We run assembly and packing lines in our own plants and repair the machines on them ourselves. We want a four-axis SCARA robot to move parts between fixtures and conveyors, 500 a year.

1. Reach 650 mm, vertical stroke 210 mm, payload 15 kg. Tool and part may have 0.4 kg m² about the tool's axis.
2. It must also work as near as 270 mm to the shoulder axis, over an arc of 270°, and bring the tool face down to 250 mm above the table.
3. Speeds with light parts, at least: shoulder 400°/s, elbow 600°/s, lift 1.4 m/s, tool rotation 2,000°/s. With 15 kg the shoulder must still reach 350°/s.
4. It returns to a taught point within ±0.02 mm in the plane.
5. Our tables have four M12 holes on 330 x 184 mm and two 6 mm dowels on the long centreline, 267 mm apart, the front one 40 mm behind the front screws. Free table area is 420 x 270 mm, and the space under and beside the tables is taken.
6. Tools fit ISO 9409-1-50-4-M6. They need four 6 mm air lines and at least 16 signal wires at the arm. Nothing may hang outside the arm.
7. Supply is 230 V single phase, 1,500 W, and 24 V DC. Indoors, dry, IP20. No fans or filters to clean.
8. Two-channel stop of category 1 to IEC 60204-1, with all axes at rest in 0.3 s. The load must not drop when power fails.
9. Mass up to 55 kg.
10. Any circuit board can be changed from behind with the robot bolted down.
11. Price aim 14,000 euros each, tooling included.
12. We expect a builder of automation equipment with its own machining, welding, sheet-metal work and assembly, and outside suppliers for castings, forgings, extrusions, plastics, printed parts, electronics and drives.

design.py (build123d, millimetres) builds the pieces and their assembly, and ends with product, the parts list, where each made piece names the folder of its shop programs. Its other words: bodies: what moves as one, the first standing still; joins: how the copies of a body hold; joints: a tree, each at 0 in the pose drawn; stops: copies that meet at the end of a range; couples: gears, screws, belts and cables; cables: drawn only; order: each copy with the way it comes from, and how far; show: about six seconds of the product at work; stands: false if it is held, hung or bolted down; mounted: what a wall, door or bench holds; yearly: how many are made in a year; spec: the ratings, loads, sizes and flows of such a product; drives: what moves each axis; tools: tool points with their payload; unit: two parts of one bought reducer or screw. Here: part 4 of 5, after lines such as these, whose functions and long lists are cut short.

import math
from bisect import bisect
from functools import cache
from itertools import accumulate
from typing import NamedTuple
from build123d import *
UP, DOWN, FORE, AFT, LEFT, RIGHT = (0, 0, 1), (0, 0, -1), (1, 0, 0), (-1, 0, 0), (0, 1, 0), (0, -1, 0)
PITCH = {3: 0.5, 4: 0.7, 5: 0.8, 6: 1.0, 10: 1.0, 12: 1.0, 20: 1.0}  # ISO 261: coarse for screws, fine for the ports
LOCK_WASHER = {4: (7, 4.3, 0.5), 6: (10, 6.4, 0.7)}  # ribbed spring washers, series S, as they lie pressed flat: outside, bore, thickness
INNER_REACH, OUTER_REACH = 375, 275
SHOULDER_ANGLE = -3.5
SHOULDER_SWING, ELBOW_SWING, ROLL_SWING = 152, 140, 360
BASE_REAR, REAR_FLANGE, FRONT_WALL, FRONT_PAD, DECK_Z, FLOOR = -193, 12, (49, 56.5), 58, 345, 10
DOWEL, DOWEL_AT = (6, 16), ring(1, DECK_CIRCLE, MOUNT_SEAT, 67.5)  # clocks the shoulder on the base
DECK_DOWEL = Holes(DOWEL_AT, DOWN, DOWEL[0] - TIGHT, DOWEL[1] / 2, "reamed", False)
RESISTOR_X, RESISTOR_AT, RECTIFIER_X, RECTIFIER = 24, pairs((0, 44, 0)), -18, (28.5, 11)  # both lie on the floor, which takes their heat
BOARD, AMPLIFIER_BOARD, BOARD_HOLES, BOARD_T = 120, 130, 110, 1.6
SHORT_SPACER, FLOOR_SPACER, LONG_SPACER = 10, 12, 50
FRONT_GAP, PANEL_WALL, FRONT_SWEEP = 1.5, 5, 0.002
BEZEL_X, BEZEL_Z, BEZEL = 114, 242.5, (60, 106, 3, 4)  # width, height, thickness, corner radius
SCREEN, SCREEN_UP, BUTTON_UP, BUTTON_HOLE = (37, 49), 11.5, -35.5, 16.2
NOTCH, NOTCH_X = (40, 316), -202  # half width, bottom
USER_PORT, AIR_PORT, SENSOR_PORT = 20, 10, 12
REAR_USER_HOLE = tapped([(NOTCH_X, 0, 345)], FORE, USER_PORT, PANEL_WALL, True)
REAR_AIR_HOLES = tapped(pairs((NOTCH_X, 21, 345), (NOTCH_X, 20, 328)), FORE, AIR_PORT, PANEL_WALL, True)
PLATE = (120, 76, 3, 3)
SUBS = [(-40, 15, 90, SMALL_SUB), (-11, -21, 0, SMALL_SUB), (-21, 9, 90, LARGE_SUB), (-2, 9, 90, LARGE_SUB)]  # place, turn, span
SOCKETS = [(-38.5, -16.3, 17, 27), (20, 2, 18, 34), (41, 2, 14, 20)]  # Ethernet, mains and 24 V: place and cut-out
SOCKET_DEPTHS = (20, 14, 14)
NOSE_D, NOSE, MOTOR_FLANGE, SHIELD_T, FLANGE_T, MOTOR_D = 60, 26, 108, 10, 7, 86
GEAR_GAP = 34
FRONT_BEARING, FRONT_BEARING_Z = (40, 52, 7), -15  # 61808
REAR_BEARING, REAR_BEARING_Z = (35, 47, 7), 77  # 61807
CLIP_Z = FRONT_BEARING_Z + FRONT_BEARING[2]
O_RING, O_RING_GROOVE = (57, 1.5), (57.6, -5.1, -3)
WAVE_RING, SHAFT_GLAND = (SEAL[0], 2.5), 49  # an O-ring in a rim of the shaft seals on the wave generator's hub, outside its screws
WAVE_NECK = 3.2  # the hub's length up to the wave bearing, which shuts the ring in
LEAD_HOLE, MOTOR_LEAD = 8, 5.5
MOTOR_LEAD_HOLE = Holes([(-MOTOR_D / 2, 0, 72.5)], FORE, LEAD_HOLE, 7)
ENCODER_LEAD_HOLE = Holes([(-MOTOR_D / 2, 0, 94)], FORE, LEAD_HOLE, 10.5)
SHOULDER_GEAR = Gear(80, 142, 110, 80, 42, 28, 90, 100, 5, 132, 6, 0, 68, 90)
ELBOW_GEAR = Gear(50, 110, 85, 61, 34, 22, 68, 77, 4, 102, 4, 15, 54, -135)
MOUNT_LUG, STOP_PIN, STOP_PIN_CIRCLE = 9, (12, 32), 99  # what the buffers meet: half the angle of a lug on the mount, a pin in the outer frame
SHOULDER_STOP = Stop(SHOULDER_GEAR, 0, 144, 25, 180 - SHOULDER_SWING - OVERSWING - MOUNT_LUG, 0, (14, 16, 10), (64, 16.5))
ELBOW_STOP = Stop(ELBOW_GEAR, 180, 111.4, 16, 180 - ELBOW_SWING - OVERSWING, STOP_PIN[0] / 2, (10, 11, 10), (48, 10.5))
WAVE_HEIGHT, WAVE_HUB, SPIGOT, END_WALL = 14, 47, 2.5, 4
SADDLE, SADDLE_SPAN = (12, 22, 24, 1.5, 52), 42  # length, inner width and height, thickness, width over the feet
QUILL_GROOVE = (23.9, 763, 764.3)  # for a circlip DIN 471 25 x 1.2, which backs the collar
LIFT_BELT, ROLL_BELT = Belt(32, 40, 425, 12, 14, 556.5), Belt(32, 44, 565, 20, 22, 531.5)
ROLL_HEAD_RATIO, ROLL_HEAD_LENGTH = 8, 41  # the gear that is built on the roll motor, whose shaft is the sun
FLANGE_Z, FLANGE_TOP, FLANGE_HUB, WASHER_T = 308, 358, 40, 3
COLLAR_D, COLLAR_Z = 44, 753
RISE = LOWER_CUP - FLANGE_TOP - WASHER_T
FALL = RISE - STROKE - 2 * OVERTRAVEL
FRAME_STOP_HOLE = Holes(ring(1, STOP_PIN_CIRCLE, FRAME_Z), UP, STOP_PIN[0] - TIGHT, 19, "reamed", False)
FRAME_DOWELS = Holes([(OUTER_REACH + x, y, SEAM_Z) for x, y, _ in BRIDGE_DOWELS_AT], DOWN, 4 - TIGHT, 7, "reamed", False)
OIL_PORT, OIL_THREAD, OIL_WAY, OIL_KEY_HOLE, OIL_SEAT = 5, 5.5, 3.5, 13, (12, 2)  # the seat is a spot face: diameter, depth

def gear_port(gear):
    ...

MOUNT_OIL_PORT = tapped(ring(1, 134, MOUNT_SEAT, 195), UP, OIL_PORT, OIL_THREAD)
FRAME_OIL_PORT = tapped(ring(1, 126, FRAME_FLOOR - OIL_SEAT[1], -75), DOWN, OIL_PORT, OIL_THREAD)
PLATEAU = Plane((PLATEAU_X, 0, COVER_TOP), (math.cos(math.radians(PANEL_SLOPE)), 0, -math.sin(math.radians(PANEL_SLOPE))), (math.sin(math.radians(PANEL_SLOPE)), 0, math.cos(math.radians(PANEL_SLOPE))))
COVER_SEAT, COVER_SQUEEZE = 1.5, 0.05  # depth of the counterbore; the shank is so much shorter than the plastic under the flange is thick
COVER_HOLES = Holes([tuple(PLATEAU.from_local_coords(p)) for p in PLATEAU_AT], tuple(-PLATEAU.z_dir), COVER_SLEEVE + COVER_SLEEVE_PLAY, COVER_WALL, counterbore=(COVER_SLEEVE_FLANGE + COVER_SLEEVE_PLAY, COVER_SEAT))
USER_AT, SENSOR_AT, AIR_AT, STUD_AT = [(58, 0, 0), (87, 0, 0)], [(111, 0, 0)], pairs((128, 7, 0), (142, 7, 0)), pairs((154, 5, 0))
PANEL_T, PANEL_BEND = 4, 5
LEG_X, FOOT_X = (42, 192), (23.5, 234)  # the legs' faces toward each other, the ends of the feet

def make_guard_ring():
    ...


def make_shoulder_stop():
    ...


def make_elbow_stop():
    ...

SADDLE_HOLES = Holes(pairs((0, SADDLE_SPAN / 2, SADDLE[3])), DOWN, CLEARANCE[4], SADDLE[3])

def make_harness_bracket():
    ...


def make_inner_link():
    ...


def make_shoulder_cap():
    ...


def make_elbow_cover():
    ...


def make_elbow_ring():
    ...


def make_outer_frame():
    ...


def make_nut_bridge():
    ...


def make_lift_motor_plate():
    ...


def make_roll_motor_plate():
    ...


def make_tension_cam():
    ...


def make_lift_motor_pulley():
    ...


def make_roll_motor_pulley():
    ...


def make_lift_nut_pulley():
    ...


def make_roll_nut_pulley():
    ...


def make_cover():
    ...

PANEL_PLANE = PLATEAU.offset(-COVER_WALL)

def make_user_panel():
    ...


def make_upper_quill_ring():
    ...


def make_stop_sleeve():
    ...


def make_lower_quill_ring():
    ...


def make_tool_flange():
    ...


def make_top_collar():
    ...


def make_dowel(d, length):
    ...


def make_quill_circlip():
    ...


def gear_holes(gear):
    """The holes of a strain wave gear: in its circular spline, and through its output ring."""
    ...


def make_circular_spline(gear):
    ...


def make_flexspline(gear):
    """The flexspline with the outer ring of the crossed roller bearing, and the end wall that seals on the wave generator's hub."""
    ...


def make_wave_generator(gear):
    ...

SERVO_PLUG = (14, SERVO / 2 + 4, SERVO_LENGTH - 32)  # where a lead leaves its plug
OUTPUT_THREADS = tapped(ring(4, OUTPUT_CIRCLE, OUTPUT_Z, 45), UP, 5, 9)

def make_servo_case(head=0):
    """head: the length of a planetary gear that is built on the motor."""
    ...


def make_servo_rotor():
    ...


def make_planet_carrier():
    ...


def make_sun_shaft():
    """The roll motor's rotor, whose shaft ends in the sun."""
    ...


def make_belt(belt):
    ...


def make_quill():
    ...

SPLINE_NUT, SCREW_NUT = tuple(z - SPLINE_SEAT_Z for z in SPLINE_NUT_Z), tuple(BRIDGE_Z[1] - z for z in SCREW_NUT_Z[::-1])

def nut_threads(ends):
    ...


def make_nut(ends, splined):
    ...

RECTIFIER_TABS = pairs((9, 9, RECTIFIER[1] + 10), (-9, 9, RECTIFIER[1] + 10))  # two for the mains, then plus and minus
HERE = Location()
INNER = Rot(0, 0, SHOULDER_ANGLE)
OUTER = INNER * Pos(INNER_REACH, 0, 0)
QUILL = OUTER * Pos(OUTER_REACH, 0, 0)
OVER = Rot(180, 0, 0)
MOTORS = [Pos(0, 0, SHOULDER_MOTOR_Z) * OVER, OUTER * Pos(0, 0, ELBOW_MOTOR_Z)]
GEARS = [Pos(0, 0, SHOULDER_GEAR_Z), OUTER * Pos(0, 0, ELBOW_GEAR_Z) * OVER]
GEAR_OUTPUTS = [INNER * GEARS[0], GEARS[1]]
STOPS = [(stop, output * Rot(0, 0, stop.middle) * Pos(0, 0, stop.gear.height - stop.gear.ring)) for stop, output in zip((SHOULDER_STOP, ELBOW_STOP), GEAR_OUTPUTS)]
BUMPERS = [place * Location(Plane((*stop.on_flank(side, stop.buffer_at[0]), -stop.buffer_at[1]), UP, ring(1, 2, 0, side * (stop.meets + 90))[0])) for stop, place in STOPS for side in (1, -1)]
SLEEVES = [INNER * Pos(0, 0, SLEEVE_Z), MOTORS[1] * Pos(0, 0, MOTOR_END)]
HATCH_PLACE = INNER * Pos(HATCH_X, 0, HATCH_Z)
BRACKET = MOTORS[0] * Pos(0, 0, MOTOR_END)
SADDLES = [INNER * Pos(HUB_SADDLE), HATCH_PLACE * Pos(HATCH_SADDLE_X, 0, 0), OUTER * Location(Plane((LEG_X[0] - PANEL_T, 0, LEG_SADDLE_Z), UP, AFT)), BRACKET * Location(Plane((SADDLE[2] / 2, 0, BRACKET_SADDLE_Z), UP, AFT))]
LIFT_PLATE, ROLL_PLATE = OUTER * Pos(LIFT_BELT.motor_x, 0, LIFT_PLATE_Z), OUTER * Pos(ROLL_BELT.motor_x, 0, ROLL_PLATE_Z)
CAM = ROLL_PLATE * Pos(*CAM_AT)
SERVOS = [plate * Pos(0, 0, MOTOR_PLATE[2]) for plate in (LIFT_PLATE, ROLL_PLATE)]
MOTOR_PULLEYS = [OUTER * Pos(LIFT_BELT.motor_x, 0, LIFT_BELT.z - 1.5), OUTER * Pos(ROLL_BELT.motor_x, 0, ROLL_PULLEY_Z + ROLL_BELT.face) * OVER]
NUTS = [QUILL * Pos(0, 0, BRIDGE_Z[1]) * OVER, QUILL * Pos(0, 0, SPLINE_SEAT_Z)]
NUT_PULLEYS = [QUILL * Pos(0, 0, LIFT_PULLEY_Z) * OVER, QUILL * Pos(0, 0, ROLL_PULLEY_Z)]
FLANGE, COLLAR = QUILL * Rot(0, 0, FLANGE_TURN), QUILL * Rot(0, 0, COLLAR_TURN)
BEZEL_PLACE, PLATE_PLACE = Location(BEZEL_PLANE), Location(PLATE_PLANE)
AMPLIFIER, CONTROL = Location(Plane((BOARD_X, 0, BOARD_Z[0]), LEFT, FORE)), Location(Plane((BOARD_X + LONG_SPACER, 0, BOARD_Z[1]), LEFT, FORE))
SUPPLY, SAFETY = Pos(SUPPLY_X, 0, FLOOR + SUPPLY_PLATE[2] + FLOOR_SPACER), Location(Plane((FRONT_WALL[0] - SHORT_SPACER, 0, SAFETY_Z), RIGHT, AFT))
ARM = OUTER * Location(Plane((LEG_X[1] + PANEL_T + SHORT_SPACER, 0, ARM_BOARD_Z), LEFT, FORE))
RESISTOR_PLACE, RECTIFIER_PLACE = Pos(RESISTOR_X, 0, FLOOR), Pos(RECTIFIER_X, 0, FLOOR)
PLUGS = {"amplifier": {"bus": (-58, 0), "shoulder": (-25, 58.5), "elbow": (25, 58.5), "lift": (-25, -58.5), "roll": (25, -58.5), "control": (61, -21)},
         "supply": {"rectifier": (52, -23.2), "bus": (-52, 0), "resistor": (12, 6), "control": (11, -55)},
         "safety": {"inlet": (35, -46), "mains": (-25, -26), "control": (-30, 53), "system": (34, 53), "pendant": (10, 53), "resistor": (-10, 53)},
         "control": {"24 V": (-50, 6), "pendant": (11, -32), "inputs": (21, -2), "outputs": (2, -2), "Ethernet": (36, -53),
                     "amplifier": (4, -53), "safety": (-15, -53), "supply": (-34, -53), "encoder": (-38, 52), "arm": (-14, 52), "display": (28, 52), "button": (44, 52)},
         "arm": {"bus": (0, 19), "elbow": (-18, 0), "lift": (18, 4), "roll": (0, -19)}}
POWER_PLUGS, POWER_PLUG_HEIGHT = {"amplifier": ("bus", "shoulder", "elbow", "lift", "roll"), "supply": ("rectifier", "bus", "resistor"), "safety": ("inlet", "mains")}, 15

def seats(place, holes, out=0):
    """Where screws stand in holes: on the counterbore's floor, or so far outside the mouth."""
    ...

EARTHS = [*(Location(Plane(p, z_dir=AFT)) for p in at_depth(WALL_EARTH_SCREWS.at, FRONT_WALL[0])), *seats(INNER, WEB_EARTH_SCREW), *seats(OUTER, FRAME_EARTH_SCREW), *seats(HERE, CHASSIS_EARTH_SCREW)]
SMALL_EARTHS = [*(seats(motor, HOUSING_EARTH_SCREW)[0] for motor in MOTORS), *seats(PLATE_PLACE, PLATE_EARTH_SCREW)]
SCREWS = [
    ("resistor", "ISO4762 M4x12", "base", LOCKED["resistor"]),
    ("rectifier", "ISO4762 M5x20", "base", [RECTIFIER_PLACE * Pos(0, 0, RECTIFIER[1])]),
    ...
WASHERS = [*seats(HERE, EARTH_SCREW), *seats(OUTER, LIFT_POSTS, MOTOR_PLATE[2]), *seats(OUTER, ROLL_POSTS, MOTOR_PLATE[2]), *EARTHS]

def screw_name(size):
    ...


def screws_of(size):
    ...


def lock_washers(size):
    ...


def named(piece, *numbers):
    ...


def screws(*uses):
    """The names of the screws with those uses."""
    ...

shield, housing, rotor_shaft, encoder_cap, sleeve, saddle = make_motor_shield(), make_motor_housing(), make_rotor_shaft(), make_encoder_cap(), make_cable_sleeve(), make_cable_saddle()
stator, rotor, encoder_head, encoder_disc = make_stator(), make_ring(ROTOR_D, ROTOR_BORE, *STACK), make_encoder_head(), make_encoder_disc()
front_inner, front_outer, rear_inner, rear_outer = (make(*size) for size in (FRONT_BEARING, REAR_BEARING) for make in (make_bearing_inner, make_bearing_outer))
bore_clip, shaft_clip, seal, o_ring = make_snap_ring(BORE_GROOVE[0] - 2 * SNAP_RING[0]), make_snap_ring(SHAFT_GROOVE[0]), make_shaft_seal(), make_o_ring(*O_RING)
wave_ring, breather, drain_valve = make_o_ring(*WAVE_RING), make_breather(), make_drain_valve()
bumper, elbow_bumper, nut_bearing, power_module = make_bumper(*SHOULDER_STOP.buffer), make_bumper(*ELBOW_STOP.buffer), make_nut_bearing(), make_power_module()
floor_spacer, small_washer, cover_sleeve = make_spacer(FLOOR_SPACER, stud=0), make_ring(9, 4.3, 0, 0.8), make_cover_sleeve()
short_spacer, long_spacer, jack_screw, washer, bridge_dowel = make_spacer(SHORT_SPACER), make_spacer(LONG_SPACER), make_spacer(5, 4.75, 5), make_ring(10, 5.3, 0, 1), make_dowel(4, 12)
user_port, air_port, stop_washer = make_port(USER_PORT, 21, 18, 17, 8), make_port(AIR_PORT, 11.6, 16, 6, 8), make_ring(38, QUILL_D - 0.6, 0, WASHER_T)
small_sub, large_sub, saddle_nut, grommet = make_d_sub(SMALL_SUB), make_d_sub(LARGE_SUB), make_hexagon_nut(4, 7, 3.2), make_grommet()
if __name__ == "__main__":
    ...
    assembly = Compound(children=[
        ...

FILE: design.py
        seats(HERE, DECK_DOWEL, DOWEL[1] / 2)[0] * OVER * make_dowel(*DOWEL),  # Mount dowel-1
        HERE * make_guard_ring(),  # Guard ring-1
        *[motor * shield for motor in MOTORS],  # Motor shield
        *[motor * housing for motor in MOTORS],  # Motor housing
        *[motor * encoder_cap for motor in MOTORS],  # Encoder cap
        *[motor * rotor_shaft for motor in MOTORS],  # Rotor shaft
        *[motor * stator for motor in MOTORS],  # Stator
        *[motor * rotor for motor in MOTORS],  # Rotor
        *[motor * encoder_head for motor in MOTORS],  # Encoder head
        *[motor * encoder_disc for motor in MOTORS],  # Encoder disc
        *[motor * Pos(0, 0, FRONT_BEARING_Z) * front_inner for motor in MOTORS],  # Front bearing inner ring
        *[motor * Pos(0, 0, FRONT_BEARING_Z) * front_outer for motor in MOTORS],  # Front bearing outer ring
        *[motor * Pos(0, 0, REAR_BEARING_Z) * rear_inner for motor in MOTORS],  # Rear bearing inner ring
        *[motor * Pos(0, 0, REAR_BEARING_Z) * rear_outer for motor in MOTORS],  # Rear bearing outer ring
        *[motor * Pos(0, 0, CLIP_Z) * bore_clip for motor in MOTORS],  # Bore circlip
        *[motor * Pos(0, 0, CLIP_Z) * shaft_clip for motor in MOTORS],  # Shaft circlip
        *[motor * Pos(0, 0, -NOSE) * seal for motor in MOTORS],  # Shaft seal
        *[motor * Pos(0, 0, sum(O_RING_GROOVE[1:]) / 2) * o_ring for motor in MOTORS],  # O-ring
        *[motor * Pos(0, 0, -GEAR_GAP - WAVE_NECK / 2) * wave_ring for motor in MOTORS],  # Wave O-ring
        *[seats(motor, hole)[0] * grommet for motor in MOTORS for hole in (MOTOR_LEAD_HOLE, ENCODER_LEAD_HOLE)],  # Grommet
        GEARS[0] * make_circular_spline(SHOULDER_GEAR),  # Shoulder circular spline-1
        GEAR_OUTPUTS[0] * make_flexspline(SHOULDER_GEAR),  # Shoulder flexspline-1
        GEARS[0] * make_wave_generator(SHOULDER_GEAR),  # Shoulder wave generator-1
        GEARS[1] * make_circular_spline(ELBOW_GEAR),  # Elbow circular spline-1
        GEAR_OUTPUTS[1] * make_flexspline(ELBOW_GEAR),  # Elbow flexspline-1
        GEARS[1] * make_wave_generator(ELBOW_GEAR),  # Elbow wave generator-1
        *[place * breather for place in seats(GEAR_OUTPUTS[0], gear_port(SHOULDER_GEAR)) + seats(OUTER, FRAME_OIL_PORT)],  # Breather
        *[place * drain_valve for place in seats(HERE, MOUNT_OIL_PORT) + seats(GEAR_OUTPUTS[1], gear_port(ELBOW_GEAR))],  # Drain valve
        STOPS[0][1] * make_shoulder_stop(),  # Shoulder stop-1
        STOPS[1][1] * make_elbow_stop(),  # Elbow stop-1
        *[place * bumper for place in BUMPERS[:2]],  # Bumper
        *[place * elbow_bumper for place in BUMPERS[2:]],  # Elbow bumper
        BRACKET * make_harness_bracket(),  # Harness bracket-1
        *[place * sleeve for place in SLEEVES],  # Cable sleeve
        *[place * saddle for place in SADDLES],  # Cable saddle
        INNER * make_inner_link(),  # Inner link-1
        INNER * make_shoulder_cap(),  # Shoulder cap-1
        HATCH_PLACE * make_elbow_cover(),  # Elbow cover-1
        OUTER * make_elbow_ring(),  # Elbow ring-1
        OUTER * make_outer_frame(),  # Outer frame-1
        seats(OUTER, FRAME_STOP_HOLE, -FRAME_STOP_HOLE.depth)[0] * make_dowel(*STOP_PIN),  # Elbow stop pin-1
        *[place * bridge_dowel for place in seats(OUTER, FRAME_DOWELS, -6)],  # Bridge dowel
        QUILL * make_nut_bridge(),  # Nut bridge-1
        LIFT_PLATE * make_lift_motor_plate(),  # Lift motor plate-1
        ROLL_PLATE * make_roll_motor_plate(),  # Roll motor plate-1
        CAM * make_tension_cam(),  # Tension cam-1
        SERVOS[0] * make_servo_case(),  # Servo case-1
        SERVOS[0] * make_servo_rotor(),  # Servo rotor-1
        SERVOS[1] * make_servo_case(ROLL_HEAD_LENGTH),  # Planetary case-1
        SERVOS[1] * make_planet_carrier(),  # Planet carrier-1
        SERVOS[1] * make_sun_shaft(),  # Sun shaft-1
        MOTOR_PULLEYS[0] * make_lift_motor_pulley(),  # Lift motor pulley-1
        MOTOR_PULLEYS[1] * make_roll_motor_pulley(),  # Roll motor pulley-1
        NUT_PULLEYS[0] * make_lift_nut_pulley(),  # Lift nut pulley-1
        NUT_PULLEYS[1] * make_roll_nut_pulley(),  # Roll nut pulley-1
        QUILL * Pos(0, 0, LIFT_BELT.z) * make_belt(LIFT_BELT),  # Lift belt-1
        QUILL * Pos(0, 0, ROLL_BELT.z) * make_belt(ROLL_BELT),  # Roll belt-1
        *[place * nut_bearing for place in NUTS],  # Nut bearing
        NUTS[0] * make_nut(SCREW_NUT, False),  # Screw nut-1
        NUTS[1] * make_nut(SPLINE_NUT, True),  # Spline nut-1
        QUILL * make_stop_sleeve(),  # Stop sleeve-1
        QUILL * make_quill(),  # Quill-1

        FLANGE * make_tool_flange(),  # Tool flange-1
        COLLAR * make_top_collar(),  # Top collar-1
        COLLAR * Pos(0, 0, QUILL_GROOVE[1]) * Rot(0, 0, 180) * make_quill_circlip(),  # Quill circlip-1
        *[QUILL * Pos(0, 0, z) * stop_washer for z in (FLANGE_TOP, COLLAR_Z - WASHER_T)],  # Stop washer
        OUTER * make_user_panel(),  # User panel-1
        OUTER * make_cover(),  # Cover-1
        *[place * cover_sleeve for place in seats(OUTER, COVER_HOLES, COVER_SEAT)],  # Cover sleeve
        QUILL * make_upper_quill_ring(),  # Upper quill ring-1
        QUILL * make_lower_quill_ring(),  # Lower quill ring-1
        *[place * washer for place in WASHERS],  # Washer
        *[place * small_washer for place in SMALL_EARTHS],  # Small washer
        *lock_washers(4),  # Lock washer M4
        *lock_washers(6),  # Lock washer M6
        *[place * saddle_nut for place in seats(SADDLES[1], SADDLE_HOLES)],  # Saddle nut
        *screws_of("ISO10642 M3x8"),  # Countersunk screw M3x8
        *screws_of("ISO10642 M4x8"),  # Countersunk screw M4x8
        *screws_of("ISO10642 M4x10"),  # Countersunk screw M4x10
        *screws_of("ISO4026 M3x6"),  # Set screw M3x6
        *screws_of("ISO4026 M4x6"),  # Set screw M4x6
        *screws_of("ISO4762 M3x6"),  # Cap screw M3x6
        *screws_of("ISO4762 M3x10"),  # Cap screw M3x10
        *screws_of("ISO4762 M3x20"),  # Cap screw M3x20
        *screws_of("ISO4762 M3x25"),  # Cap screw M3x25
        *screws_of("ISO4762 M4x12"),  # Cap screw M4x12
        *screws_of("ISO4762 M4x14"),  # Cap screw M4x14
        *screws_of("ISO4762 M4x16"),  # Cap screw M4x16
        *screws_of("ISO4762 M4x20"),  # Cap screw M4x20
        *screws_of("ISO4762 M4x25"),  # Cap screw M4x25
        *screws_of("ISO4762 M4x30"),  # Cap screw M4x30
        *screws_of("ISO4762 M4x40"),  # Cap screw M4x40
        *screws_of("ISO4762 M5x8"),  # Cap screw M5x8
        *screws_of("ISO4762 M5x10"),  # Cap screw M5x10
        *screws_of("ISO4762 M5x12"),  # Cap screw M5x12
        *screws_of("ISO4762 M5x16"),  # Cap screw M5x16
        *screws_of("ISO4762 M5x20"),  # Cap screw M5x20
        *screws_of("ISO4762 M5x25"),  # Cap screw M5x25
        *screws_of("ISO4762 M5x30"),  # Cap screw M5x30
        *screws_of("ISO4762 M5x45"),  # Cap screw M5x45
        *screws_of("ISO4762 M6x16"),  # Cap screw M6x16
        *screws_of("ISO4762 M6x25"),  # Cap screw M6x25
        *screws_of("ISO4762 M6x30"),  # Cap screw M6x30
        *screws_of("ISO7380 M3x6"),  # Button screw M3x6
        *screws_of("ISO7380 M3x8"),  # Button screw M3x8
        *screws_of("ISO7380 M3x10"),  # Button screw M3x10
        *screws_of("ISO7380 M3x16"),  # Button screw M3x16
        *screws_of("ISO7380 M4x5"),  # Button screw M4x5
        *screws_of("ISO7380 M4x6"),  # Button screw M4x6
        *screws_of("ISO7380 M4x8"),  # Button screw M4x8
        *screws_of("ISO7380 M4x10"),  # Button screw M4x10
        *screws_of("ISO7380 M5x12"),  # Button screw M5x12
        *screws_of("ISO7380 M6x16"),  # Button screw M6x16
    ])


# ---- The product
def point(place, p=(0, 0, 0)):
    return [round(c, 3) for c in (place * Pos(p)).position]


def heading(place, way):
    return [round(c, 4) for c in (place * Pos(way)).position - place.position]


def made(material, finish):
    return {"material": material, "finish": finish}


def bought(name, material, finish, grams, *threads, **more):
    return {"bought": name, "material": material, "finish": finish, "grams": grams, **({"threads": [t for some in threads for t in some]} if threads else {}), **more}


def female(*sets):
    return [{"male": False, "d": h.d, "pitch": PITCH[h.d], "from": list(p), "to": list(Vector(p) + Vector(h.way) * h.depth)} for h in sets if h.kind == "tapped" for p in h.at]


def thread(male, d, z0, z1):
    return [{"male": male, "d": d, "pitch": PITCH.get(d, 1), "from": [0, 0, z0], "to": [0, 0, z1]}]


GREY, DARK, BLACK, SILVER = "#969b9f paint", "#2a2d30 paint", "#1b1b1c paint", "#b9bcc0 paint"
CAST, BAR_STOCK, SHEET = "aluminium A356", "aluminium 6061-T6", "aluminium 5052-H32"
MADE = {
    "Base": made(CAST, GREY), "Front panel": made(CAST, BLACK), "Rear chassis": made(CAST, BLACK), "Inner link": made(CAST, DARK), "Outer frame": made(CAST, DARK),
    "Cover": made("PC-ABS", SILVER), "Guard ring": made("PC", "#2b2b2b plastic"), "Display bezel": made("ABS", "#2b2b2b plastic"),
    "Cable bar": made(SHEET, BLACK), "Connector panel": made(SHEET, "aluminium"), "Elbow cover": made(SHEET, DARK), "User panel": made(SHEET, "aluminium"), "Supply plate": made(SHEET, "aluminium"),
    **{name: made("steel DC01", "zinc steel") for name in ("Cable saddle", "Harness bracket")},
    **{name: made("mild steel S235", "zinc steel") for name in ("Lift motor plate", "Roll motor plate", "Tension cam")}, **{name: made("steel C45", "zinc steel") for name in ("Shoulder stop", "Elbow stop")},
    **{name: made(BAR_STOCK, "aluminium") for name in ("Shoulder mount", "Motor shield", "Motor housing", "Encoder cap", "Cable sleeve", "Elbow ring", "Nut bridge", "Stop sleeve", "Cover sleeve", "Lift motor pulley", "Roll motor pulley", "Lift nut pulley", "Roll nut pulley")},
    **{name: made(BAR_STOCK, DARK) for name in ("Shoulder cap", "Upper quill ring", "Lower quill ring")},
    "Rotor shaft": made("steel C45", "steel"), "Tool flange": made("stainless steel 303", "stainless steel"), "Top collar": made("stainless steel 303", "stainless steel"),
    **{f"{name} board": made("FR4", "green") for name in ("Amplifier", "Control", "Supply", "Safety", "Arm")}}
JOINT_MOTOR = "frameless servo motor 76 x 50, 230 V 750 W, 2.4 N m, 7.2 N m peak, 6000 rpm"
ENCODER = "hollow absolute encoder 62 x 35, 23 bit, with a battery-backed 16 bit turn counter, 5 V"
SERVO_MOTOR = "servo motor frame 60, 230 V 400 W, 1.27 N m, 3.8 N m peak, 6000 rpm, with 24 V brake of 1.6 N m and multi-turn absolute encoder"
PLANETARY = f"geared {SERVO_MOTOR}; built-on planetary gear {ROLL_HEAD_RATIO}:1, 3 arcmin, 32 N m peak, with output flange for 2 kN of radial load"
BALL_SCREW = "compact ball screw spline 2525 with rotary nuts, supplied on transfer sleeves"
BOUGHT = {
    "Stator": bought(JOINT_MOTOR, "steel", "copper", 1150), "Rotor": bought(JOINT_MOTOR, "steel", "steel", 260),
    "Encoder head": bought(ENCODER, "PBT-GF30", "black plastic", 25), "Encoder disc": bought(ENCODER, "steel", "steel", 28),
    **{f"{end} bearing {which} ring": bought(f"ball bearing {size}", "steel", "steel", grams) for end, size, weights in (("Front", "61808-2RZ 40 x 52 x 7", (13, 20)), ("Rear", "61807-2RZ 35 x 47 x 7", (11, 18))) for which, grams in zip(("inner", "outer"), weights)},
    "Bore circlip": bought("snap ring without lugs SB 52, 2.3 x 1.5", "spring steel", "blackened steel", 4, flexible=True), "Shaft circlip": bought("snap ring without lugs SW 40, 2.3 x 1.5", "spring steel", "blackened steel", 3, flexible=True),
    "Quill circlip": bought("circlip DIN 471 25 x 1.2", "spring steel", "blackened steel", 2, flexible=True),
    "Shaft seal": bought("shaft seal DIN 3760 45 x 55 x 6 FKM", "rubber FKM", "black rubber", 8),
    **{name: {"bought": "ORING {}x{}".format(*size), "material": "rubber NBR"} for name, size in (("O-ring", O_RING), ("Wave O-ring", WAVE_RING))},
    "Breather": bought(f"air vent M{OIL_PORT} for gearboxes, with sintered filter and captive sealing ring", "brass", "nickel", 4, thread(True, OIL_PORT, 0, -END_WALL)),
    "Drain valve": bought(f"bleed valve M{OIL_PORT} with captive sealing ring and a nipple for 4 mm hose", "brass", "nickel", 10, thread(True, OIL_PORT, 0, -END_WALL)),
    **{f"{joint} {which}": bought(f"hollow strain wave reducer size {size}, {gear.ratio}:1, with crossed roller bearing, face O-rings and an M{OIL_PORT} oil port, oil-lubricated for {rpm} rpm", "steel", "steel", grams, *threads)
       for joint, size, rpm, gear, weights in (("Shoulder", 32, 7000, SHOULDER_GEAR, (1050, 1580, 560)), ("Elbow", 25, 7500, ELBOW_GEAR, (460, 730, 310)))
       for which, grams, threads in zip(("circular spline", "flexspline", "wave generator"), weights, ([female(gear_holes(gear)[0])], [female(gear_holes(gear)[1], gear_port(gear))], []))},
    **{name: bought("urethane buffer {} x {} x {}, 95 Shore A".format(*stop.buffer), "rubber", "#d9a521 plastic", grams) for name, stop, grams in (("Bumper", SHOULDER_STOP, 2.6), ("Elbow bumper", ELBOW_STOP, 1.3))},
    "Grommet": bought(f"membrane grommet for an {LEAD_HOLE} mm hole and cables of 4 to {MOTOR_LEAD} mm", "rubber EPDM", "black rubber", 0.3),
    "Elbow stop pin": bought("hardened dowel pin ISO 8734 {} m6 x {}".format(*STOP_PIN), "hardened steel", "steel", 28),
    "Bridge dowel": {"bought": "ISO2338 4x12"}, "Mount dowel": {"bought": "ISO2338 {}x{}".format(*DOWEL)}, "Washer": {"bought": "ISO7089 M5"}, "Small washer": {"bought": "ISO7089 M4"}, "Saddle nut": {"bought": "ISO4032 M4"},
    **{f"Lock washer M{d}": bought("ribbed spring lock washer S{}, {} x {} x {}".format(d, *LOCK_WASHER[d]), "spring steel", "blackened steel", grams) for d, grams in ((4, 0.09), (6, 0.25))},
    "Servo case": bought(SERVO_MOTOR, "aluminium", "black paint", 1200), "Servo rotor": bought(SERVO_MOTOR, "steel", "steel", 330),
    "Planetary case": bought(PLANETARY, "aluminium", "black paint", 1740), "Planet carrier": bought(PLANETARY, "steel", "steel", 250, female(OUTPUT_THREADS)), "Sun shaft": bought(PLANETARY, "steel", "steel", 325),
    "Lift belt": bought(f"timing belt {LIFT_BELT.length}-5M-{LIFT_BELT.width}", "rubber CR", "black rubber", 20),
    "Roll belt": bought(f"timing belt {ROLL_BELT.length}-5M-{ROLL_BELT.width}, polyurethane with carbon cord", "TPU", "black rubber", 36),
    "Quill": bought(BALL_SCREW, "hardened steel", "steel", 735), "Nut bearing": bought(BALL_SCREW, "hardened steel", "steel", 200),
    "Screw nut": bought(BALL_SCREW, "hardened steel", "steel", 310, female(nut_threads(SCREW_NUT))), "Spline nut": bought(BALL_SCREW, "hardened steel", "steel", 290, female(nut_threads(SPLINE_NUT))),
    "Stop washer": bought("urethane washer 24.4 x 38 x 3", "rubber", "black rubber", 2),
    "User connector": bought("round connector M20 x 1, 19 poles, 24 V 2 A, with potted flying leads", "brass", "nickel", 30, thread(True, USER_PORT, 0, -PANEL_WALL)),
    "Sensor socket": bought("round connector M12 x 1, 4 poles, 24 V 2 A, with potted flying leads", "brass", "nickel", 12, thread(True, SENSOR_PORT, 0, -PANEL_WALL)),
    "Air fitting": bought("push-in bulkhead union M10 x 1 for 6 mm tube", "brass", "nickel", 9, thread(True, AIR_PORT, 0, -PANEL_WALL)),
    "Small D-sub": bought("D-sub connector shell E, 15 poles", "steel", "nickel", 8), "Large D-sub": bought("D-sub connector shell A", "steel", "nickel", 11),
    "Jack screw": bought("jack screw M3 x 5", "brass", "nickel", 1, thread(True, 3, 0, -5)),
    "Ethernet socket": bought("snap-in double RJ45 socket", "PA6", "black plastic", 12), "Mains inlet": bought("snap-in power inlet 250 V 16 A, 3 poles", "PA6", "black plastic", 14), "DC inlet": bought("snap-in power inlet 24 V 8 A, 2 poles", "PA6", "black plastic", 7),
    "Short spacer": bought("hexagon spacer M3 x 10, male and female", "brass", "brass", 2, thread(True, 3, 0, -6), thread(False, 3, SHORT_SPACER, SHORT_SPACER - 8)),
    "Long spacer": bought(f"hexagon spacer M3 x {LONG_SPACER}, male and female", "brass", "brass", 10, thread(True, 3, 0, -6), thread(False, 3, LONG_SPACER, LONG_SPACER - 8)),
    "Floor spacer": bought(f"hexagon spacer M3 x {FLOOR_SPACER}, tapped through", "brass", "brass", 2, thread(False, 3, FLOOR_SPACER, 0)),
    "Display": bought("colour LCD module 2.4 inch, 3.3 V 0.3 W", "glass", "#10142a plastic", 25),
    "Brake button": bought("push button 16 mm with boot, 24 V 1 A", "PA6", "black plastic", 12, thread(True, 16, 0, -10)), "Button nut": bought("panel nut M16 x 1", "brass", "nickel", 2, thread(False, 16, 0, -3)),
    "Power module": bought("three-phase power module STGIPS20K60, 600 V 18 A, 40 A peak", "epoxy", "black plastic", 13), "Backup battery": bought("primary battery ER14250 3.6 V", "steel", "#3050a0 plastic", 10), "Battery holder": bought("battery holder for one ER14250", "PA6", "black plastic", 4),
    "Braking resistor": bought("braking resistor 33 ohm 60 W in aluminium, with thermal switch", "aluminium", "#c9a24a paint", 130), "Rectifier": bought("bridge rectifier GBPC2506, 600 V 25 A", "epoxy", "black plastic", 18),
    **{screw_name(size): {"bought": size} for _, size, _, _ in SCREWS}}


def with_screws(body, *copies):
    return [*copies, *screws(*(use for use, _, its_body, _ in SCREWS if its_body == body))]


def each(number, *pieces):
    return [f"{piece}-{number}" for piece in pieces]


MOTOR_FIXED = ("Motor shield", "Motor housing", "Encoder cap", "Stator", "Encoder head", "Front bearing outer ring", "Rear bearing outer ring", "Bore circlip", "Shaft seal", "O-ring")
MOTOR_TURNING = ("Rotor shaft", "Rotor", "Encoder disc", "Front bearing inner ring", "Rear bearing inner ring", "Shaft circlip", "Wave O-ring")
BODIES = {
    "base": ["Base-1"],
    "shoulder rotor": with_screws("shoulder rotor", *each(1, *MOTOR_TURNING, "Shoulder wave generator")),
    "inner link": with_screws("inner link", *each(1, "Inner link", "Shoulder flexspline", "Elbow flexspline", "Shoulder cap", "Elbow cover", "Elbow ring", "Cable sleeve", "Shoulder stop", "Elbow stop"),
                              *named("Cable saddle", 1, 2), *named("Saddle nut", 1, 2), *named("Bumper", 1, 2), *named("Elbow bumper", 1, 2), "Washer-12", "Breather-1", "Drain valve-2",
                              *named("Lock washer M4", 3, 4, 5, 6), *named("Lock washer M6", 1, 2)),
    "outer link": with_screws(
        "outer link", *each(1, "Outer frame", "Elbow circular spline", "Elbow stop pin", "Nut bridge", "Lift motor plate", "Roll motor plate", "Tension cam", "Servo case", "Planetary case", "Lift belt", "Roll belt", "User panel", "Cover", "Upper quill ring", "Lower quill ring", "Arm board", "Sensor socket"),
        *each(2, *MOTOR_FIXED, "Cable sleeve", "Breather"), "Cable saddle-3", *named("Bridge dowel", 1, 2), "Small washer-2", *named("Nut bearing", 1, 2), *named("User connector", 2, 3),
        *named("Air fitting", *range(5, 9)), *named("Short spacer", *range(5, 9)), *named("Washer", *range(2, 10), 13), *named("Grommet", 3, 4), "Stop sleeve-1", *named("Cover sleeve", *range(1, 7))),
    "elbow rotor": with_screws("elbow rotor", *each(2, *MOTOR_TURNING), "Elbow wave generator-1"),
    "spline nut": with_screws("spline nut", "Spline nut-1", "Roll nut pulley-1"),
    "screw nut": with_screws("screw nut", "Screw nut-1", "Lift nut pulley-1"),
    "quill": with_screws("quill", "Quill-1", "Tool flange-1", "Top collar-1", "Quill circlip-1", *named("Stop washer", 1, 2)),
    "lift rotor": with_screws("lift rotor", "Servo rotor-1", "Lift motor pulley-1"),
    "roll carrier": with_screws("roll carrier", "Planet carrier-1", "Roll motor pulley-1"),
    "roll rotor": ["Sun shaft-1"]}


def joint(name, on, moves, place, kind="hinge", **more):
    return {"name": name, "type": kind, "on": on, "moves": moves, "at": point(place), "axis": UP, **more}


def put(copies, way=None, travel=0, **more):
    return {"put": [copies] if isinstance(copies, str) else copies, **({"from": list(way), "travel": travel} if way else {}), **more}


def screw_in(use, travel=0):
    """The step that drives a set of screws, each along its axis."""
    _, size, _, places = next(row for row in SCREWS if row[0] == use)
    return put(screws(use), heading(places[0], UP), travel or int(size.split("x")[-1]) + 2)


def group(name, *steps):
    return {"group": name, "steps": list(steps)}


def motor_steps(n, name):
    """The stator is bonded and cured in the housing first, with its lead drawn through the hole; the rear bearing then leads the rotor in."""
    back, front = heading(MOTORS[n - 1], UP), heading(MOTORS[n - 1], DOWN)
    return group(
        f"{name} motor", put(f"Motor shield-{n}"), put(each(n, "Front bearing outer ring", "Front bearing inner ring"), back, 30), put(f"Bore circlip-{n}", back, 25), put(f"Shaft seal-{n}", front, 10),
        put(f"O-ring-{n}", front, 30), put(f"Rotor shaft-{n}", front, 135), put(f"Wave O-ring-{n}", front, 5), put(f"Shaft circlip-{n}", back, 115), put(f"Rotor-{n}", back, 95), put(each(n, "Rear bearing inner ring", "Rear bearing outer ring"), back, 30),
        group(f"{name} stator", put(f"Motor housing-{n}"), put(f"Stator-{n}", front, 70)), put(f"@{name} stator", back, 95), screw_in(f"{name} shield"), put(f"Small washer-{n}", back, 5), screw_in(f"{name} motor earth"),
        put(each(n, "Encoder head", "Encoder disc"), back, 20), screw_in(f"{name} encoder"), put(f"Encoder cap-{n}", back, 20), screw_in(f"{name} encoder cap"),
        put(named("Grommet", 2 * n - 1, 2 * n), heading(MOTORS[n - 1], AFT), 8))


def stop_steps(name, bumper, places):
    return group(f"{name.lower()} stop", put(f"{name} stop-1"), *(put(f"{bumper}-{k}", heading(place, UP), 5) for k, place in enumerate(places, 1)))


def gear_parts(name):
    return each(1, f"{name} circular spline", f"{name} flexspline", f"{name} wave generator")


PANEL_UP, ARM_FORE, ARM_AFT = heading(OUTER, PLATEAU.z_dir), heading(OUTER, FORE), heading(OUTER, AFT)
THROUGH_BASE, FROM_REAR = 300, [[0, 0, 115], [-200, 0, 0]]
ORDER = [
    put("Base-1"), put("Washer-1", AFT, 5), screw_in("earth"),
    group("display", put("Display bezel-1"), put("Display-1", AFT, 10), put("Brake button-1", FORE, 28), put("Button nut-1", AFT, 25)),
    group("front", put("Front panel-1"), put("@display", FORE, 40), screw_in("bezel")), put("@front", FORE, 80), screw_in("front panel", THROUGH_BASE),
    put("Braking resistor-1", path=[[-RESISTOR_X, 0, 30], [0, 0, 400]]), put(named("Lock washer M4", 1, 2), UP, 5), screw_in("resistor"), put("Rectifier-1", UP, 400), screw_in("rectifier"), put(named("Washer", 10, 11), AFT, THROUGH_BASE), screw_in("base earth", THROUGH_BASE),
    put(named("Short spacer", 1, 2, 3, 4), AFT, THROUGH_BASE), put("Safety board-1", AFT, THROUGH_BASE), screw_in("safety", THROUGH_BASE),
    group("supply", put("Supply plate-1"), put(named("Floor spacer", 1, 2, 3, 4), UP, 5), screw_in("supply spacers"), put("Supply board-1", UP, 5), screw_in("supply")), put("@supply", path=FROM_REAR), put(screws("supply plate"), path=FROM_REAR),
    motor_steps(1, "shoulder"),
    stop_steps("Shoulder", "Bumper", BUMPERS[:2]), group("shoulder gear", put(gear_parts("Shoulder")), put("@shoulder stop", DOWN, 20), screw_in("shoulder stop"), put(named("Lock washer M6", 1, 2), DOWN, 5), screw_in("shoulder stop foot")),
    group("shoulder drive", put("Shoulder mount-1"), put("@shoulder gear", UP, 20), screw_in("shoulder spline"), put("@shoulder motor", DOWN, 45), screw_in("shoulder motor"), screw_in("shoulder wave", 50),
          put("Harness bracket-1", DOWN, 10), screw_in("bracket"), put("Drain valve-1", DOWN, 10)),
    put("Mount dowel-1", UP, 22), put("@shoulder drive", UP, 180), screw_in("deck"), put("Guard ring-1", UP, 65), screw_in("guard ring"),
    put("Inner link-1", UP, 55), screw_in("shoulder output"), put("Cable sleeve-1", UP, 250), screw_in("shoulder sleeve"), put("Cable saddle-1", UP, 45), screw_in("hub saddle"),
    # each gear gets its oil through the breather's port, just before the breather goes in
    put("Washer-12", UP, 55), screw_in("inner link earth"), put("Breather-1", UP, 75),
    put(gear_parts("Elbow"), UP, 45), screw_in("elbow output"), stop_steps("Elbow", "Elbow bumper", BUMPERS[2:]), put("@elbow stop", UP, 25), screw_in("elbow stop"), put("Elbow ring-1", UP, 10),
    group("roll drive", put("Roll motor plate-1"), put(each(1, "Planetary case", "Planet carrier", "Sun shaft"), UP, 15), screw_in("roll motor"), put("Roll motor pulley-1", DOWN, 10), screw_in("roll output", 30)),
    group("lift drive", put("Lift motor plate-1"), put(["Servo case-1", "Servo rotor-1"], UP, 35), screw_in("lift motor"), put("Lift motor pulley-1", DOWN, 28), screw_in("lift key")),
    group("bridge", put("Nut bridge-1"), put(["Nut bearing-1", "Screw nut-1"], UP, 45), put("Stop sleeve-1", UP, 15), screw_in("screw nut"), put("Lift nut pulley-1", DOWN, 10), screw_in("lift pulley")),
    # the belts are endless: each is laid round its pulleys before their plate and the bridge go down, and tightened by the plate's slots
    # the quill goes in from below with its helix first, and pushes the nuts' transfer sleeves out before it
    group("frame", put("Outer frame-1"), put("Elbow stop pin-1", DOWN, 28), put(named("Bridge dowel", 1, 2), UP, 10), put("Washer-13", UP, 20), screw_in("outer link earth"),
          put(["Nut bearing-2", "Spline nut-1"], DOWN, 45), screw_in("spline nut"),
          put("Roll nut pulley-1", UP, 45), screw_in("roll pulley"), put("@roll drive", UP, 45), put("Roll belt-1", in_place="wound"), put("Tension cam-1", UP, 25), screw_in("cam"),
          put(named("Washer", 6, 7, 8, 9), UP, 5), screw_in("roll plate"),
          put("@lift drive", UP, 30), put(named("Washer", 2, 3, 4, 5), UP, 5), put("@bridge", UP, 25), screw_in("bridge"), put("Lift belt-1", in_place="wound"), screw_in("lift plate"), put("Quill-1", DOWN, 290)),
    put("@frame", UP, 200), screw_in("elbow spline"), motor_steps(2, "elbow"), put("@elbow motor", UP, 75), screw_in("elbow motor"), screw_in("elbow wave", 42), put("Cable sleeve-2", UP, 190), screw_in("elbow sleeve"),
    put("Drain valve-2", DOWN, 55), put("Breather-2", UP, 55),
    group("elbow cover", put("Elbow cover-1"), put("Cable saddle-2", UP, 5), screw_in("elbow saddle"), put(named("Saddle nut", 1, 2), UP, 25)), put("@elbow cover", DOWN, 35), screw_in("elbow cover"),
    group("panel", put("User panel-1"), put(named("User connector", 2, 3) + ["Sensor socket-1"] + named("Air fitting", 5, 6, 7, 8), PANEL_UP, 12), screw_in("panel earth"),
          put(named("Short spacer", 5, 6, 7, 8), ARM_FORE, 10), put("Arm board-1", ARM_FORE, 10), screw_in("arm board")),
    put("@panel", UP, 120), screw_in("panel feet"), put("Cable saddle-3", ARM_AFT, 10), screw_in("leg saddle"), put("Cable saddle-4", AFT, 30), screw_in("base saddle"),
    group("connectors", put("Connector panel-1"), put(named("Small D-sub", 1, 2) + named("Large D-sub", 1, 2) + each(1, "Ethernet socket", "Mains inlet", "DC inlet"), AFT, 24), put(named("Jack screw", *range(1, 9)), AFT, 10),
          put("Small washer-3", FORE, 5), screw_in("connector panel earth")),
    group("amplifier", put("Amplifier board-1"), put(named("Power module", 1, 2, 3, 4), AFT, 10)),
    group("control", put("Control board-1"), put("Battery holder-1", FORE, 10), put("Backup battery-1", FORE, 15)),
    group("chassis", put("Rear chassis-1"), put("@connectors", FORE, 20), screw_in("connector panel"), put(["User connector-1", *named("Air fitting", 1, 2, 3, 4)], AFT, 25), put("Cable bar-1", AFT, 10), screw_in("cable bar"),
          put("Washer-14", FORE, 10), screw_in("chassis earth"),
          put("@amplifier", FORE, 20), screw_in("amplifier"), screw_in("modules", 20), put(named("Long spacer", 1, 2, 3, 4), FORE, 10), put("@control", FORE, 10), screw_in("control")),
    put("@chassis", AFT, 90), screw_in("chassis"),
    group("cover", put("Cover-1"), put("Upper quill ring-1", UP, 45), screw_in("upper ring")), put("@cover", UP, 210), put(named("Cover sleeve", *range(1, 7)), PANEL_UP, 5), screw_in("cover"),
    put("Shoulder cap-1", UP, 10), put(named("Lock washer M4", 3, 4, 5, 6), UP, 10), screw_in("shoulder cap"), put("Lower quill ring-1", DOWN, 190), screw_in("lower ring"),
    put("Stop washer-1", DOWN, 42), put("Tool flange-1", DOWN, 40), screw_in("flange key", 12), screw_in("flange"), put("Stop washer-2", UP, 20), put("Top collar-1", UP, 18), put("Quill circlip-1", UP, 8), screw_in("collar")]


def on(body, place, *stops):
    """Points of a cable's way on one body, each with its direction."""
    return [[body, point(place, p), heading(place, Vector(way).normalized())] for p, way in stops]


def in_base(*stops):
    return on("base", HERE, *stops)


def in_arm(*stops):
    return on("outer link", OUTER, *stops)


def plug(board, name, way=UP, beside=(0, 0, 0)):
    """A cable's end on a board's plug, or so far beside its middle; UP leaves it, DOWN arrives."""
    place = {"amplifier": AMPLIFIER, "supply": SUPPLY, "safety": SAFETY, "control": CONTROL, "arm": ARM}[board]
    return on("outer link" if board == "arm" else "base", place * Pos(beside), ((*PLUGS[board][name], BOARD_T + POWER_PLUG_HEIGHT * (name in POWER_PLUGS.get(board, ()))), way))


# The harness's middle line: body, place, x, z and its slope above the horizontal. It twists between four saddles, in a wrap of PTFE tape; its plugs are wired once it is threaded.
HARNESS = [("base", HERE, 0, 200, 90), ("base", HERE, 0, 250, 90), ("inner link", INNER, 0, 450, 90), ("inner link", INNER, 28, 478, 0), ("inner link", INNER, 52, 478, 0), ("inner link", INNER, 170, 462, -12),
           ("inner link", INNER, 300, 446, -6), ("inner link", INNER, 347, 437, 0), ("inner link", INNER, 353, 437, 0), ("inner link", INNER, INNER_REACH, 459, 90), ("outer link", OUTER, 0, 646, 90),
           *(("outer link", OUTER, LEG_X[0] - PANEL_T - SADDLE[2] / 2, z, 90) for z in (692, 707))]
BIGHT_X, BIGHT_ROUND, BIGHT_Z, POLE, ASLANT = -90, 24, 100, 3.8, (-1, 0, -1)


def strand(u, v):
    """One tube or cable of the harness, u above and v beside its middle."""
    return [stop for body, place, x, z, a in HARNESS for c, s in [(math.cos(math.radians(a)), math.sin(math.radians(a)))] for stop in on(body, place, ((x - u * s, v, z + u * c), (c, 0, s)))]


def bight(y, z, u=0):
    """A loop that hangs in its own plane, so that the rear chassis comes out 90 mm with all its leads plugged in."""
    return in_base(((BIGHT_X - BIGHT_ROUND + u, y, z + BIGHT_ROUND), DOWN), ((BIGHT_X, y, z + u), FORE))


def harness(y, u, v):
    """From the loop in that plane up through both joints."""
    return bight(y, BIGHT_Z, u) + in_base(((-30, v + y / 3, BIGHT_Z + u), FORE), ((-u, v + y / 8, BIGHT_Z + 30), UP)) + strand(u, v)


def cable(d, finish, *ways):
    return {"d": d, "finish": finish, "through": [stop for way in ways for stop in way]}


def under_panel(p, way=UP):
    return on("outer link", OUTER * Location(PANEL_PLANE), ((p[0], p[1], -8), way))


def air_tube(inlet, outlet, u):
    side, far = math.copysign(1, inlet[1]), outlet[0] > AIR_AT[0][0]
    x, y = (OUTER.inverse() * Pos(under_panel(outlet)[0][1])).position.X, side * (56 if far else 49)
    return cable(6, "#2f6fd0 plastic", in_base(((NOTCH_X + 8, *inlet[1:]), FORE), ((-140, side * 21, 328 + u), FORE), ((BIGHT_X - BIGHT_ROUND + u, side * 21, 302), DOWN)), harness(side * 21, u, side * 5.9),
                 in_arm(((26 - u, side * 27, 731 + 1.4 * u), (0.25, side, 0)), ((54, y, 722 + u), (1, 0, -0.4)), ((x - (28 if far else 22), side * 26, 693 if far else 696), (1, -0.6 * side, -0.1))), under_panel(outlet))


def servo_plug(n, side, leaving):
    x, y, z = SERVO_PLUG
    return on("outer link", SERVOS[n], ((x if leaving else -x, side * y, z + n * ROLL_HEAD_LENGTH), FORE))


def behind_panel(spot, depth=12, u=0, v=0):
    return on("base", PLATE_PLACE, ((spot[0] + u, spot[1] + v, PLATE[2] - depth), DOWN))


def lug(body, seat, way=DOWN):
    """An earth wire's end under the head of its screw."""
    return on(body, seat, ((0, 0, 1), way))


def tab(n, way):
    return on("base", RECTIFIER_PLACE, (RECTIFIER_TABS[n], way))


LEAD_OUT = [[on(body, motor, (hole.at[0], FORE), (Vector(hole.at[0]) + (inside, 0, 0), FORE)) for hole, inside in ((MOTOR_LEAD_HOLE, 6), (ENCODER_LEAD_HOLE, 12))] for body, motor in zip(("base", "outer link"), MOTORS)]
POWER, SIGNAL, EARTH, PLAIN, STOP = "#e07020 plastic", "#2f8f4f plastic", "#9cc020 plastic", "grey plastic", "#e0c020 plastic"
MAINS = [(0, -1, "brown plastic"), (1, 1, "blue plastic")]
# Rails: 230 V AC 12 A from the mains inlet, through the 16 A fuse and both mains relays of the safety board, to the rectifier on the floor, in wires of 1.5 mm2.
# The supply board charges the 325 V bus (5 A, 15 A peak) from it, and that feeds the amplifier board.
# 24 V 3 A from the DC inlet feeds the control board, and from there the safety board and the arm board; 5 V and 3.3 V are made on the boards.
# GO1 and GO2 (24 V signals) leave the safety board only while their channel of the stop circuit is shut and has been reset; SAFE1 (24 V 1.2 A) and SAFE2 (24 V 0.1 A) outlast them by 0.32 s at least.
# Stop buttons, gate, mode key and enabling switch: two channels through the system and the pendant D-sub, by the yellow cables. The stop is of category 1, IEC 60204-1:
# either GO makes the controller ramp all axes to rest at once, in 0.25 s at most; then either SAFE opens the mains, blocks all gate drives and closes both brakes, whatever the controller does.
# Shoulder and elbow motors (5 A, 15 A peak; 4 x 0.75 mm2), lift and roll motors (2.8 A, 8.4 A peak; 4 x 0.35 mm2): one power module and one 16 A plug each on the amplifier board, by the orange leads.
# Braking resistor: the chopper and the discharge switch of the supply board, which either stop channel lets go; its thermal switch lies in the first channel of the stop circuit.
# Shoulder encoder, brake button and display: control board. Elbow, lift and roll encoders and both 24 V brakes: arm board, which the green bus cable ties to the control board.
# User cable, 19 x 0.25 mm2: 8 and 7 cores to the arm's two round connectors, 4 to the sensor socket. All cores in the harness have thin walls of ETFE.
# Earth: from the inlet to a screw of its own in the base; from a second screw there to the shoulder motor, to the rear chassis and on to the connector panel,
# and to the inner link and on to the outer frame and the elbow motor. The fourth core of their leads earths the lift and roll motors.
CABLES = [
    *(air_tube(inlet, outlet, u) for inlet, outlet, u in zip(REAR_AIR_HOLES.at, AIR_AT, (3.1, 3.1, -3.1, -3.1))),
    cable(MOTOR_LEAD, POWER, plug("amplifier", "shoulder"), in_base(((-140, -36, 158), FORE)), bight(-36, 108), in_base(((-66, -36, 132), UP), ((-72, -8, 268), UP)), LEAD_OUT[0][0]),
    cable(MOTOR_LEAD, POWER, plug("amplifier", "elbow"), in_base(((-146, 30, 163), (1, -0.5, 0))), harness(13, 3.5, 0), in_arm(((2, 0, 727), AFT), ((-40, 0, 690), (-0.3, 0, -1)), ((-64, 0, 630), DOWN)), LEAD_OUT[1][0]),

    cable(4.5, POWER, plug("amplifier", "lift"), in_base(((-158, -29, 66), UP), ((-156, -29, 126), UP), ((-132, -29, 148), FORE)), harness(-29, 8, -2.3),
          in_arm(((14, -24, 738), RIGHT), ((40, -54, 700), (0.4, 0, -1)), ((100, -50, 660), FORE)), servo_plug(0, -1, False)),
    cable(4.5, POWER, plug("amplifier", "roll"), in_base(((-158, 29, 66), UP), ((-156, 29, 126), UP), ((-132, 29, 148), FORE)), harness(29, 8, 2.3),
          in_arm(((10, -18, 744), RIGHT), ((22, -42, 705), DOWN)), servo_plug(1, -1, False)),
    cable(5, SIGNAL, plug("control", "arm"), in_base(((BIGHT_X - BIGHT_ROUND, -7, 262), DOWN)), harness(-7, -1.8, 0),
          in_arm(((20, 22, 746), LEFT), ((36, 58, 690), (0.4, 0, -1)), ((110, 54, 640), FORE), ((196, 40, 660), (1, -0.5, 0.1)), ((212, 23, 661), (0.2, -1, 0.1))), plug("arm", "bus", ASLANT)),
    cable(6.5, PLAIN, in_base(((NOTCH_X + 8, 0, REAR_USER_HOLE.at[0][2]), FORE), ((-148, 0, 338), (1, 0, -0.3)), ((BIGHT_X - BIGHT_ROUND - 7.6, 0, 302), DOWN)), harness(0, -7.6, 0),
          in_arm(((31, 13, 734), (0.1, 0.8, 0.7)), ((57, 27, 743), (1, -0.3, -0.2))), under_panel(USER_AT[0], (0.4, -1, 0.6))),
    cable(4.5, PLAIN, under_panel(USER_AT[0], DOWN), in_arm(((88, 0, 725), (1, 0, -0.45))), under_panel(USER_AT[1])),
    cable(3, PLAIN, under_panel(USER_AT[1], DOWN), in_arm(((113, 0, 717), (1, 0, -0.45))), under_panel(SENSOR_AT[0])),
    cable(4, SIGNAL, plug("control", "encoder"), in_base(((BIGHT_X - BIGHT_ROUND, -50, 262), DOWN)), bight(-50, 185), in_base(((-66, -44, 212), UP), ((-60, -4, 250), (0, 0.3, 1))), LEAD_OUT[0][1]),
    cable(4, SIGNAL, plug("arm", "elbow"), in_arm(((221, -31, 642), RIGHT), ((188, -48, 639), AFT), ((20, -56, 628), AFT), ((-56, -18, 628), LEFT)), LEAD_OUT[1][1]),
    cable(4, SIGNAL, servo_plug(0, 1, True), in_arm(((194, 42, 656), (1, 0.1, -0.2)), ((212, 26, 649), (-0.2, -1, -0.4))), plug("arm", "lift", ASLANT)),
    cable(4, SIGNAL, servo_plug(1, 1, True), in_arm(((135, 46, 664), (1, 0.2, -0.8)), ((205, 36, 626), (1, -0.3, 0)), ((224, 14, 624), RIGHT)), plug("arm", "roll", DOWN)),
    *(cable(3, colour, behind_panel(SOCKETS[1], SOCKET_DEPTHS[1], v=-side * 8), in_base(((-164 - side * 2, -44, 206), (0, -1, -0.8)), ((-140, -70 + side * 2, 180), (1, 0, -0.3))), bight(-70 + side * 2, 72),
            in_base(((-20, -40 + side * POLE, 118), (1, 0.2, 0.4))), plug("safety", "inlet", DOWN, (-side * POLE, 0))) for _, side, colour in MAINS),
    *(cable(3, colour, plug("safety", "mains", UP, (-side * POLE, 0)), in_base(((-4, 34 + side * POLE, 120), DOWN)), tab(1 - n, DOWN)) for n, side, colour in MAINS),
    *(cable(3, colour, tab(3 - n, UP), in_base(((-37, -12 + side * 6, 58), (-1, -1, 0))), plug("supply", "rectifier", DOWN, (0, side * POLE))) for n, side, colour in ((0, -1, "#c0281e plastic"), (1, 1, "black plastic"))),
    cable(6, "#c0281e plastic", plug("supply", "bus"), in_base(((-152, 0, 58), UP), ((-128, 0, 82), FORE), ((-98, -29, 82), RIGHT), ((-128, -58, 84), AFT)), plug("amplifier", "bus", DOWN)),
    cable(5, "white plastic", plug("supply", "resistor"), in_base(((-60, -20, 76), (1, -1, 0)), ((6, -60, 30), (1, 0, -0.4)), ((RESISTOR_X, -38, FLOOR + 12), LEFT))),
    cable(3, STOP, in_base(((RESISTOR_X, 38, FLOOR + 12), LEFT), ((RESISTOR_X, 70, 60), UP), ((RESISTOR_X, 70, 218), UP), ((20, 28, 236), RIGHT)), plug("safety", "resistor", DOWN)),
    cable(3, EARTH, behind_panel(SOCKETS[1], SOCKET_DEPTHS[1]), in_base(((-171, -48, 210), (0, -1, -0.7)), ((-142, -77, 184), (1, 0, -0.3))), bight(-77, 66), in_base(((0, -66, 92), FORE)), lug("base", EARTHS[1])),
    cable(3, EARTH, lug("base", EARTHS[0], UP), in_base(((8, 44, 130), (-0.3, -0.5, 1))), strand(7.4, 6)[:3], on("inner link", INNER, ((-24, 4, 472), AFT)), lug("inner link", EARTHS[2])),
    cable(3, EARTH, lug("inner link", EARTHS[2], UP), on("inner link", INNER, ((-14, -6, 485), FORE)), strand(7.4, -6)[3:], in_arm(((6, -14, 720), (-1, -1, 0)), ((-24, 0, 690), (0, 1, -1)), ((24, 60, 640), (0.2, 0, -1))), lug("outer link", EARTHS[3])),
    cable(3, EARTH, lug("outer link", EARTHS[3], UP), in_arm(((0, 60, 582), AFT), ((-50, 22, 578), (-0.2, -1, 0))), lug("outer link", SMALL_EARTHS[1])),
    cable(3, EARTH, lug("base", EARTHS[0], UP), in_base(((0, 66, 140), UP), ((-46, 30, 280), (-0.3, -0.4, 1))), lug("base", SMALL_EARTHS[0])),
    cable(3, EARTH, lug("base", EARTHS[4], UP), in_base(((-168, 56, 304), (1, 1, 0)), ((BIGHT_X - BIGHT_ROUND, 76, 262), DOWN)), bight(76, 88), lug("base", EARTHS[0])),
    cable(3, EARTH, lug("base", EARTHS[4], UP), in_base(((-180, -40, 272), (0, -1, -0.7)), ((-176, -60, 226), DOWN), ((-180, -44, 200), LEFT)), lug("base", SMALL_EARTHS[2])),
    cable(4, PLAIN, plug("control", "supply"), in_base(((-100, -43, 196), FORE), ((-52, -52, 130), DOWN), ((-80, -54, 56), DOWN)), plug("supply", "control", DOWN)),
    cable(4, PLAIN, plug("control", "amplifier"), in_base(((-130, 4, 164), (0, 0.2, -1)), ((-146, 52, 110), (-0.3, 0.3, -1))), plug("amplifier", "control", DOWN)),
    cable(4, STOP, plug("control", "safety"), bight(-14, 106), in_base(((-56, -12, 134), (0.3, 0.4, 1)), ((-30, 26, 176), (0.3, 0.4, 1)), ((-10, 34, 225), (1, 0, 0.4))), plug("safety", "control", DOWN)),
    cable(5, STOP, behind_panel(SUBS[0]), in_base(((-150, 68, 242), FORE)), bight(66, 165), in_base(((-44, 10, 182), RIGHT), ((-10, -36, 224), (1, 0, 0.5))), plug("safety", "system", DOWN)),
    cable(4, STOP, behind_panel(SUBS[1], u=-4), in_base(((-170, 44, 206), LEFT), ((-150, 66, 204), FORE)), bight(59, 150), in_base(((-36, 10, 168), RIGHT), ((-12, -26, 204), (0.6, 0, 1)), ((12, -19, 226), (1, 0.4, 0.3))), plug("safety", "pendant", DOWN)),
    *(cable(4, PLAIN, behind_panel(spot, depth), plug("control", name, UP, (0, 0, -BOARD_T)))
      for name, spot, depth in (("pendant", SUBS[1], 12), ("inputs", SUBS[2], 12), ("outputs", SUBS[3], 12), ("Ethernet", SOCKETS[0], SOCKET_DEPTHS[0]), ("24 V", SOCKETS[2], SOCKET_DEPTHS[2]))),
    cable(3, PLAIN, plug("control", "display"), in_base(((BIGHT_X - BIGHT_ROUND, 42, 262), DOWN)), bight(42, 185), in_base(((-60, 50, 220), UP), ((-20, 56, 270), FORE), ((36, 40, 268), (1, -0.6, -0.1)),
                                                                                                                ((BEZEL_X - 11, 0, BEZEL_Z + SCREEN_UP), FORE))),
    cable(3, PLAIN, plug("control", "button"), in_base(((BIGHT_X - BIGHT_ROUND, 50, 262), DOWN)), bight(50, 185), in_base(((-60, 58, 216), UP), ((-20, 62, 262), FORE), ((40, 36, 250), (1, -0.7, -0.2)), ((64, 12, 226), (0.4, -0.5, -1)),
                                                                                                                  ((BEZEL_X - 24, 0, BEZEL_Z + BUTTON_UP), FORE)))]

product = {
    "name": "SCARA robot, 650 mm reach",
    "yearly": 500,
    "pieces": {**{name: {"folder": name.lower().replace(" ", "_"), **piece} for name, piece in MADE.items()}, **BOUGHT},
    "bodies": BODIES,
    "joins": [
        *([f"{a}-{n}", f"{b}-{n}", how] for n in (1, 2) for a, b, how in (
            ("Stator", "Motor housing", "glue"), ("Rotor", "Rotor shaft", "glue"), ("Encoder disc", "Rotor shaft", "glue"), ("Shaft seal", "Motor shield", "press"),
            ("Front bearing inner ring", "Rotor shaft", "press"), ("Rear bearing inner ring", "Rotor shaft", "press"), ("Front bearing outer ring", "Motor shield", "press"))),
        ["Mount dowel-1", "Base-1", "press"], ["Elbow stop pin-1", "Outer frame-1", "press"], ["Bridge dowel-1", "Outer frame-1", "press"], ["Bridge dowel-2", "Outer frame-1", "press"],
        *([f"{bumper}-{k}", stop, "glue"] for bumper, stop in (("Bumper", "Shoulder stop-1"), ("Elbow bumper", "Elbow stop-1")) for k in (1, 2)),
        *([f"Grommet-{2 * n - k}", f"{piece}-{n}", "press"] for n in (1, 2) for k, piece in enumerate(("Encoder cap", "Motor housing"))),
        ["Elbow ring-1", "Inner link-1", "press"], ["Display-1", "Display bezel-1", "glue"], ["Battery holder-1", "Control board-1", "solder"], ["Backup battery-1", "Battery holder-1", "snap"],
        *([module, "Amplifier board-1", "solder"] for module in named("Power module", 1, 2, 3, 4)),
        *([socket_copy, "Connector panel-1", "snap"] for socket_copy in each(1, "Ethernet socket", "Mains inlet", "DC inlet")),
        ["Tool flange-1", "Quill-1", "clamp"], ["Top collar-1", "Quill-1", "clamp"], ["Stop washer-1", "Tool flange-1", "glue"], ["Stop washer-2", "Top collar-1", "glue"]],
    "joints": [
        joint("shoulder", "base", "inner link", GEARS[0], range=[-SHOULDER_SWING - SHOULDER_ANGLE, SHOULDER_SWING - SHOULDER_ANGLE]),
        joint("elbow", "inner link", "outer link", GEARS[1], range=[-ELBOW_SWING, ELBOW_SWING]),
        joint("roll", "outer link", "spline nut", NUTS[1], range=[-ROLL_SWING, ROLL_SWING]),
        joint("lift", "spline nut", "quill", NUTS[1], "slide", range=[FALL, RISE]),
        joint("screw nut", "outer link", "screw nut", NUTS[0]),
        joint("shoulder rotor", "base", "shoulder rotor", MOTORS[0]), joint("elbow rotor", "outer link", "elbow rotor", MOTORS[1]),
        joint("lift rotor", "outer link", "lift rotor", SERVOS[0]), joint("roll carrier", "outer link", "roll carrier", SERVOS[1]), joint("roll rotor", "outer link", "roll rotor", SERVOS[1])],
    # The controller ends the stroke OVERTRAVEL short of these stops, and shoulder and elbow OVERSWING short of their buffers.
    # A stop button or the gate ends in the controller's own ramp, inside the range. The buffers bear the drives' peak torque, and the shoulder's 15 J: 80 deg/s with 15 kg.
    # After a harder blow, which takes a failed drive or the loss of the 24 V at speed, stop and gear are renewed.
    "stops": [{"joint": "lift", "at": RISE, "between": ["Stop washer-1", "Lower quill ring-1"]}, {"joint": "lift", "at": FALL, "between": ["Stop washer-2", "Upper quill ring-1"]}],
